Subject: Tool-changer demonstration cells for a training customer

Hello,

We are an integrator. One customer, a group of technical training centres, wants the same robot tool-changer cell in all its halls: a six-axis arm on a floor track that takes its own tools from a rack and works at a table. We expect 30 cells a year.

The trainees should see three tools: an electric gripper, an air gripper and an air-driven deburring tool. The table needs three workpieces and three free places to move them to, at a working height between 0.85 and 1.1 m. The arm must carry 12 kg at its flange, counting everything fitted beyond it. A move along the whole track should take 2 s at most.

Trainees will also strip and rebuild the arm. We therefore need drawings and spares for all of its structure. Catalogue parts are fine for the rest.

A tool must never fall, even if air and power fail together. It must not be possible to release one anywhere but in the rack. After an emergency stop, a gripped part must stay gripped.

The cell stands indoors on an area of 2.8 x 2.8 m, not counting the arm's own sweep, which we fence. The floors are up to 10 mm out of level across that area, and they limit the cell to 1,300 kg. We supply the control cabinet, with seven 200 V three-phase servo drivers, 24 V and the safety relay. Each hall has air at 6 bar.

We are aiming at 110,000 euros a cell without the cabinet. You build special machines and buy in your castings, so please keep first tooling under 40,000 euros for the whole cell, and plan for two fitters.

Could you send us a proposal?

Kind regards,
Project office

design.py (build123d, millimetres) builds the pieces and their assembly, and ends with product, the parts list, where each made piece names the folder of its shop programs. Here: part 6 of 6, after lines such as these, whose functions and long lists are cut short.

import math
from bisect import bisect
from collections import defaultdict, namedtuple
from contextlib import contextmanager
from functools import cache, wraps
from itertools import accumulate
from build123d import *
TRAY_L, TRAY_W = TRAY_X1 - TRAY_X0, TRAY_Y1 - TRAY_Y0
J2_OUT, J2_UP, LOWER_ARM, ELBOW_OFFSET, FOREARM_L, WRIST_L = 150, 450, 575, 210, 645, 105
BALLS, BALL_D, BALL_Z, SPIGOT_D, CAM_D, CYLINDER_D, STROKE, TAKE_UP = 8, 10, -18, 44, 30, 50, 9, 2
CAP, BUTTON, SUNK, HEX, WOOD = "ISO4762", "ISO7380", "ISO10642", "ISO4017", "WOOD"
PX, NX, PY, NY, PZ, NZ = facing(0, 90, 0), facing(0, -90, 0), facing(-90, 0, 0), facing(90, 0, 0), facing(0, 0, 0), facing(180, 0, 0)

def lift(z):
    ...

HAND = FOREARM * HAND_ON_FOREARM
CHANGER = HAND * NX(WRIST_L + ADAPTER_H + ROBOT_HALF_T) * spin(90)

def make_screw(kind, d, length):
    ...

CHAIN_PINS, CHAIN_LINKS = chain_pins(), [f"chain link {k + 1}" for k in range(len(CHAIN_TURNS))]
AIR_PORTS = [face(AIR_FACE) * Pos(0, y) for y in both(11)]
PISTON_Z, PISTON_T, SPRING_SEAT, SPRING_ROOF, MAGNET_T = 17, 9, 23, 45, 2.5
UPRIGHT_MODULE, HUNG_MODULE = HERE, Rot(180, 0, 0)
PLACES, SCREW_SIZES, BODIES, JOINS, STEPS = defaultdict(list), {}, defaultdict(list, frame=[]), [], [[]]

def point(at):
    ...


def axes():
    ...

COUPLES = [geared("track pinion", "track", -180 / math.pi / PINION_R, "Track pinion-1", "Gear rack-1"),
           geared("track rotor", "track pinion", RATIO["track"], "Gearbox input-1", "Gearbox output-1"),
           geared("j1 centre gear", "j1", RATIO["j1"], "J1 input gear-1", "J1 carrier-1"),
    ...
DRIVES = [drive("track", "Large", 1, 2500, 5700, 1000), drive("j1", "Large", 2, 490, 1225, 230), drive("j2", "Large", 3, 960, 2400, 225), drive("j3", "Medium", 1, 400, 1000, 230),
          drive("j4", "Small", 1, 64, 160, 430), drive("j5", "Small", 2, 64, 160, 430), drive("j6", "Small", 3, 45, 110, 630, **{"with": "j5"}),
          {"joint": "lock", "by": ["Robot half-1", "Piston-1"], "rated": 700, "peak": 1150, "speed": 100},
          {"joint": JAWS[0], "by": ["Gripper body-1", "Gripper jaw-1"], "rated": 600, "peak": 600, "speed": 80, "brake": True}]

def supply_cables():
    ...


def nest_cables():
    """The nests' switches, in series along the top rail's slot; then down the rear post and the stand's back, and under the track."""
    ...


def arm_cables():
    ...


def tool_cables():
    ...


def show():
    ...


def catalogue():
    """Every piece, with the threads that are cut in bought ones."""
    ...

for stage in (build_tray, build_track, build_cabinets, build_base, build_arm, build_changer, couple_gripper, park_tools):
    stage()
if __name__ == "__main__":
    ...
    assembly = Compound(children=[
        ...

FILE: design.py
        *[at * make_screw(CAP, 3, 6) for at in PLACES["Screw M3x6"]],  # Screw M3x6
        *[at * make_screw(CAP, 3, 8) for at in PLACES["Screw M3x8"]],  # Screw M3x8
        *[at * make_screw(CAP, 4, 12) for at in PLACES["Screw M4x12"]],  # Screw M4x12
        *[at * make_screw(CAP, 4, 16) for at in PLACES["Screw M4x16"]],  # Screw M4x16
        *[at * make_screw(CAP, 4, 20) for at in PLACES["Screw M4x20"]],  # Screw M4x20
        *[at * make_screw(CAP, 5, 8) for at in PLACES["Screw M5x8"]],  # Screw M5x8
        *[at * make_screw(CAP, 5, 10) for at in PLACES["Screw M5x10"]],  # Screw M5x10
        *[at * make_screw(CAP, 5, 12) for at in PLACES["Screw M5x12"]],  # Screw M5x12
        *[at * make_screw(CAP, 5, 16) for at in PLACES["Screw M5x16"]],  # Screw M5x16
        *[at * make_screw(CAP, 5, 20) for at in PLACES["Screw M5x20"]],  # Screw M5x20
        *[at * make_screw(CAP, 5, 40) for at in PLACES["Screw M5x40"]],  # Screw M5x40
        *[at * make_screw(CAP, 5, 55) for at in PLACES["Screw M5x55"]],  # Screw M5x55
        *[at * make_screw(CAP, 6, 12) for at in PLACES["Screw M6x12"]],  # Screw M6x12
        *[at * make_screw(CAP, 6, 16) for at in PLACES["Screw M6x16"]],  # Screw M6x16
        *[at * make_screw(CAP, 6, 20) for at in PLACES["Screw M6x20"]],  # Screw M6x20
        *[at * make_screw(CAP, 6, 25) for at in PLACES["Screw M6x25"]],  # Screw M6x25
        *[at * make_screw(CAP, 6, 30) for at in PLACES["Screw M6x30"]],  # Screw M6x30
        *[at * make_screw(CAP, 6, 35) for at in PLACES["Screw M6x35"]],  # Screw M6x35
        *[at * make_screw(CAP, 6, 45) for at in PLACES["Screw M6x45"]],  # Screw M6x45
        *[at * make_screw(CAP, 6, 50) for at in PLACES["Screw M6x50"]],  # Screw M6x50
        *[at * make_screw(CAP, 6, 70) for at in PLACES["Screw M6x70"]],  # Screw M6x70
        *[at * make_screw(CAP, 6, 100) for at in PLACES["Screw M6x100"]],  # Screw M6x100
        *[at * make_screw(CAP, 8, 20) for at in PLACES["Screw M8x20"]],  # Screw M8x20
        *[at * make_screw(CAP, 8, 25) for at in PLACES["Screw M8x25"]],  # Screw M8x25
        *[at * make_screw(CAP, 8, 30) for at in PLACES["Screw M8x30"]],  # Screw M8x30
        *[at * make_screw(CAP, 8, 35) for at in PLACES["Screw M8x35"]],  # Screw M8x35
        *[at * make_screw(CAP, 8, 40) for at in PLACES["Screw M8x40"]],  # Screw M8x40
        *[at * make_screw(CAP, 8, 50) for at in PLACES["Screw M8x50"]],  # Screw M8x50
        *[at * make_screw(CAP, 8, 80) for at in PLACES["Screw M8x80"]],  # Screw M8x80
        *[at * make_screw(CAP, 10, 30) for at in PLACES["Screw M10x30"]],  # Screw M10x30
        *[at * make_screw(CAP, 10, 35) for at in PLACES["Screw M10x35"]],  # Screw M10x35
        *[at * make_screw(CAP, 10, 50) for at in PLACES["Screw M10x50"]],  # Screw M10x50
        *[at * make_screw(CAP, 10, 75) for at in PLACES["Screw M10x75"]],  # Screw M10x75
        *[at * make_screw(CAP, 10, 90) for at in PLACES["Screw M10x90"]],  # Screw M10x90
        PLACES["Screw M12x20"][0] * make_screw(CAP, 12, 20),  # Screw M12x20-1
        *[at * make_screw(CAP, 12, 45) for at in PLACES["Screw M12x45"]],  # Screw M12x45
        *[at * make_screw(CAP, 16, 180) for at in PLACES["Screw M16x180"]],  # Screw M16x180
        *[at * make_screw(BUTTON, 3, 8) for at in PLACES["Button screw M3x8"]],  # Button screw M3x8
        *[at * make_screw(BUTTON, 3, 10) for at in PLACES["Button screw M3x10"]],  # Button screw M3x10
        *[at * make_screw(BUTTON, 5, 10) for at in PLACES["Button screw M5x10"]],  # Button screw M5x10
        *[at * make_screw(BUTTON, 5, 12) for at in PLACES["Button screw M5x12"]],  # Button screw M5x12
        *[at * make_screw(WOOD, 4, 40) for at in PLACES["Wood screw 4x40"]],  # Wood screw 4x40
        *[at * make_screw(WOOD, 6, 70) for at in PLACES["Wood screw 6x70"]],  # Wood screw 6x70
    ])
    product = {
        "name": "Robot tool-changer cell with six-axis arm on a floor track",
        "yearly": 30,
        "pieces": catalogue(),
        "bodies": BODIES,
        "joins": JOINS,
        "joints": axes(),
        "stops": [{"joint": "lock", "at": STROKE, "between": ["Piston-1", "Robot half-1"]}, {"joint": "tool", "at": 0, "between": ["Tool half-1", "Robot half-1"]}],
        "loops": [{"between": [CHAIN_LINKS[-1], "carriage"], "at": point(CHAIN_PINS[-1]), "axis": [0, 1, 0]}],
        "couples": COUPLES,
        "followers": [{"joint": f"ball {k + 1}", "between": [f"Ball-{k + 1}", "Cam-1"], "toward": -1} for k in range(BALLS)],
        "springs": [{"copy": "Lock spring-1", "from": ["piston", point(CHANGER * lift(SPRING_SEAT))], "to": ["flange", point(CHANGER * lift(SPRING_ROOF))]}],
        "drives": DRIVES,
        "tools": [{"on": "Flange-1", "at": point(HAND * Pos(WRIST_L + 180, 0)), "payload_kg": 12}],
        # The controller's cabinet, with main switch, breakers and fuses for each rail, is left out; its cables plug into the junction box at the fixed end of the chain.
        # 200 V, 3 phases, from the cabinet's seven servo drivers: track, axes 1 and 2 (2 kW, 28 A peak), axis 3 (1 kW, 14 A peak),
        #   axes 4 to 6 (400 W, 7 A peak). Track cable to the track motor; power cable to base connector 2, then leads to motors 1 and 2 and the harness to motors 3 to 6.
        # Earth: a core in each motor cable, and wires of their own from the junction box to the track and from the base to the carriage.
        # 24 V 5 A from the cabinet's brake outputs, in the motor cables, to the seven brakes; they close without current.
        # 5 V 2 A and serial lines from the drivers to the seven encoders: track encoder cable; signal cable to base connector 1, then leads to encoders 1 and 2, and a tail into the harness for 3 to 6.
        #   6 V from the battery box, by its lead to base connector 1, keeps the arm's encoders counting while the cabinet is off; the track's driver has a 3.6 V cell of its own for that.
        # 24 V 2 A for sensors, and the field bus, from the cabinet's I/O through base connector 1 and the conduit: the sensor board (two piston sensors, 30 mA); through the signal modules,
        #   the collision sensor's switch, which lies in the controller's stop chain while that tool is on, the small gripper's jaw switches, and the spindle's speed sensor.
        # 24 V 5 A for actuators, switched by the safety relay: the dump valve's two coils; the three valves (2 W each) on the elbow; and, through the large modules, the servo gripper (60 W).
        #   The unlock coil's line runs from the junction box through the three nest switches in series, so that it has current only while every tool lies in its nest.
        # Air, 6 bar: dump valve, chain, inlet on the base, tube through axis 1, conduit, valves, conduit again. The 5/2 valve works the lock's two ports and springs back to "locked";
        #   the 3/2 valves feed the two ports to the tool, and stay shut while no tool is on. On the parked gripper one port opens the jaws, and one locks the compliance unit.
        # The stop buttons on cabinet and pendant drop the safety relay: it opens the drivers' contactor, drops all brakes, cuts the actuators' 24 V and so vents the air.
        #   The spindle stops; the servo gripper's brake and the small gripper's springs keep the part; the spring and the cam's land keep the changer locked.
        # A cable is drawn as its jacket, and branches as separate leads that begin together
        "cables": supply_cables() + nest_cables() + arm_cables() + tool_cables(),
        "order": STEPS[0],
        "show": show(),
        "spec": {"grams": 1150000, "size": [TRAY_L, TRAY_W, None],  # arm 130 kg; track, tray, cabinets and tools are an estimate
                 "flows": [{"of": "air", "bar": 6, "in": point(CHANGER * port * PX(z=20) * NX(z=17) * lift(18)), "out": point(CHANGER * port * HUNG_MODULE * PX(22, 0, 20)), "bore": 4} for port in AIR_PORTS]},
    }
